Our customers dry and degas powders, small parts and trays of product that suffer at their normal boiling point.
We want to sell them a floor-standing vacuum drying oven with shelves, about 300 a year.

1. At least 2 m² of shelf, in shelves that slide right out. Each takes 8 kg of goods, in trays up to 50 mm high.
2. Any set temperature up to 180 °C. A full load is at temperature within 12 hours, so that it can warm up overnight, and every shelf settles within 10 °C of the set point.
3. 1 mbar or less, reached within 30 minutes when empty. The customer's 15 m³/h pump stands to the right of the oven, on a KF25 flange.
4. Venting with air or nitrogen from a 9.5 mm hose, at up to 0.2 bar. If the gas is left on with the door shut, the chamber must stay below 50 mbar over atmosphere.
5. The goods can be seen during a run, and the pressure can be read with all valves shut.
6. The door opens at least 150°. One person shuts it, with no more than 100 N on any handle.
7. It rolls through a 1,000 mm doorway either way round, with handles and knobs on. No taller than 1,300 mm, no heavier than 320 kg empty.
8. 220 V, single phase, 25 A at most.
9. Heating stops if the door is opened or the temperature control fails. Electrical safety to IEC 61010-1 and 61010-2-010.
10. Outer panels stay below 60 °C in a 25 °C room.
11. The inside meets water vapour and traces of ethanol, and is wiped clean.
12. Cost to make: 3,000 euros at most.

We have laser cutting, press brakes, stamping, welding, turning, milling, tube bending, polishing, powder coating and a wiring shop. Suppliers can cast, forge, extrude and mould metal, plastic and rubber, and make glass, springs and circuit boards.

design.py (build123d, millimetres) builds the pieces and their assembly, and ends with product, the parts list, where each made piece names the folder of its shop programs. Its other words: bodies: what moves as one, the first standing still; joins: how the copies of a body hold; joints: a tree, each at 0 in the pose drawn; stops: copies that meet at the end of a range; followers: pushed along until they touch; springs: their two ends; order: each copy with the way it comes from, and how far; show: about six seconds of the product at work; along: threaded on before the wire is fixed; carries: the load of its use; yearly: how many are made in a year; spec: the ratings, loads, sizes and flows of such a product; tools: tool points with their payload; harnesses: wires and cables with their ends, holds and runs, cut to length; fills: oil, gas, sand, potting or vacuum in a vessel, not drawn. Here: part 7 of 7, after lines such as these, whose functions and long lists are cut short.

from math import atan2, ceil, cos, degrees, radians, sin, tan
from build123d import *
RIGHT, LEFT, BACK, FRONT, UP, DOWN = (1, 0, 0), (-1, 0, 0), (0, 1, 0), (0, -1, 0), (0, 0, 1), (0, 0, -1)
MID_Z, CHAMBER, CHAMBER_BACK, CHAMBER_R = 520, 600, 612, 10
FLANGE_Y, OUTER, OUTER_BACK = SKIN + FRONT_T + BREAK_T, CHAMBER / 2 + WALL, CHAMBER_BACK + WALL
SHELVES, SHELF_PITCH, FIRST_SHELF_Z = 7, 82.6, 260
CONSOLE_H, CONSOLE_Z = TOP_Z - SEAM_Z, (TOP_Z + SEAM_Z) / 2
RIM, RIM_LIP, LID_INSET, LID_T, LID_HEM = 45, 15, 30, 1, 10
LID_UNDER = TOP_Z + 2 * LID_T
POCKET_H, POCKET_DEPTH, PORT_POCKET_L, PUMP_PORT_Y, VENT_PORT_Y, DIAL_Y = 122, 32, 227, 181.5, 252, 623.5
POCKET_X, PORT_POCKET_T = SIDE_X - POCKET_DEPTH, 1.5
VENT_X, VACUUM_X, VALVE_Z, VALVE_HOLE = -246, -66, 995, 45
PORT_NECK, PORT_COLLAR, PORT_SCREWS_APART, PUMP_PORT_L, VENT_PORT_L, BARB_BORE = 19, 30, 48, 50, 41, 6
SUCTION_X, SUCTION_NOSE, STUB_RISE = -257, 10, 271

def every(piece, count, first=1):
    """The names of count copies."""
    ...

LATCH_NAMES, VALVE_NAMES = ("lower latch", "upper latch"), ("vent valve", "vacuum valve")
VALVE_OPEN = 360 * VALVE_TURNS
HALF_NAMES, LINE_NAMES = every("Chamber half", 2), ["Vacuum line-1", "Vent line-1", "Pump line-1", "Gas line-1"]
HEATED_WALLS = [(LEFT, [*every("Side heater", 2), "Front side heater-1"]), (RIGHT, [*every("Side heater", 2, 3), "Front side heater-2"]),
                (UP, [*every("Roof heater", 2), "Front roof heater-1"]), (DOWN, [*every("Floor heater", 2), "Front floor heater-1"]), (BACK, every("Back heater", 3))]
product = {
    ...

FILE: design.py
    "spec": {
        "grams": 283000,  # net, with shelves, without the pump
        "volts": 220, "watts": 4500, "range_c": [30, 200], "bake_c": 200, "mbar": 0.67,
        "size": [None, None, LID_UNDER + LID_T],
        "hot": {heater: 260 for _, heaters in HEATED_WALLS for heater in heaters},  # an upper estimate: up to 255 at the end of a loaded warm-up, 220 to 244 while 200 is held
        "loads": [*({"joint": name, "newtons": 100} for name in LATCH_NAMES), *({"joint": name, "newton_metres": 2} for name in VALVE_NAMES)],
        "wetted": [*HALF_NAMES, "Chamber back-1", "Chamber flange-1", "Pane-1", "Door gasket-1", *every("Shelf", SHELVES), *every("Shelf rail", 2 * SHELVES),
                   *LINE_NAMES, "Gauge line-1", *every("Tube stub", 3), "Suction stub-1", "Gauge stub-1", "Well-2", "Gauge coupling-1", "Pump port-1", "Vent port-1",
                   *every("Valve body", 2), *every("Valve stem", 2), *every("Valve disc", 2), *every("Disc screw", 2), *every("Stem O-ring", 4)],
        "meets": ["water vapour", "ethanol", "N2"],
        "vacuum": [*HALF_NAMES, "Chamber back-1", "Chamber flange-1", "Pane-1"],
        "mates": [["Pump port-1", "KF25 flange", [POCKET_X + PUMP_PORT_L, PUMP_PORT_Y, CONSOLE_Z], RIGHT],
                  ["Vent port-1", "hose barb 9.5", [POCKET_X + VENT_PORT_L, VENT_PORT_Y, CONSOLE_Z], RIGHT]],
        "flows": [{"of": "air", "bar": 1, "in": [SUCTION_X, OUTER_BACK, MID_Z - STUB_RISE], "out": [POCKET_X + PUMP_PORT_L - 6, PUMP_PORT_Y, CONSOLE_Z],
                   "open": {"vacuum valve": VALVE_OPEN}, "shut": {"vacuum valve": 0}, "bore": 10},
                  {"of": "air", "bar": 1, "in": [POCKET_X + VENT_PORT_L - 3, VENT_PORT_Y, CONSOLE_Z], "out": [VENT_X, OUTER_BACK, MID_Z + STUB_RISE],
                   "open": {"vent valve": VALVE_OPEN}, "shut": {"vent valve": 0}, "bore": 5}],
    },
}
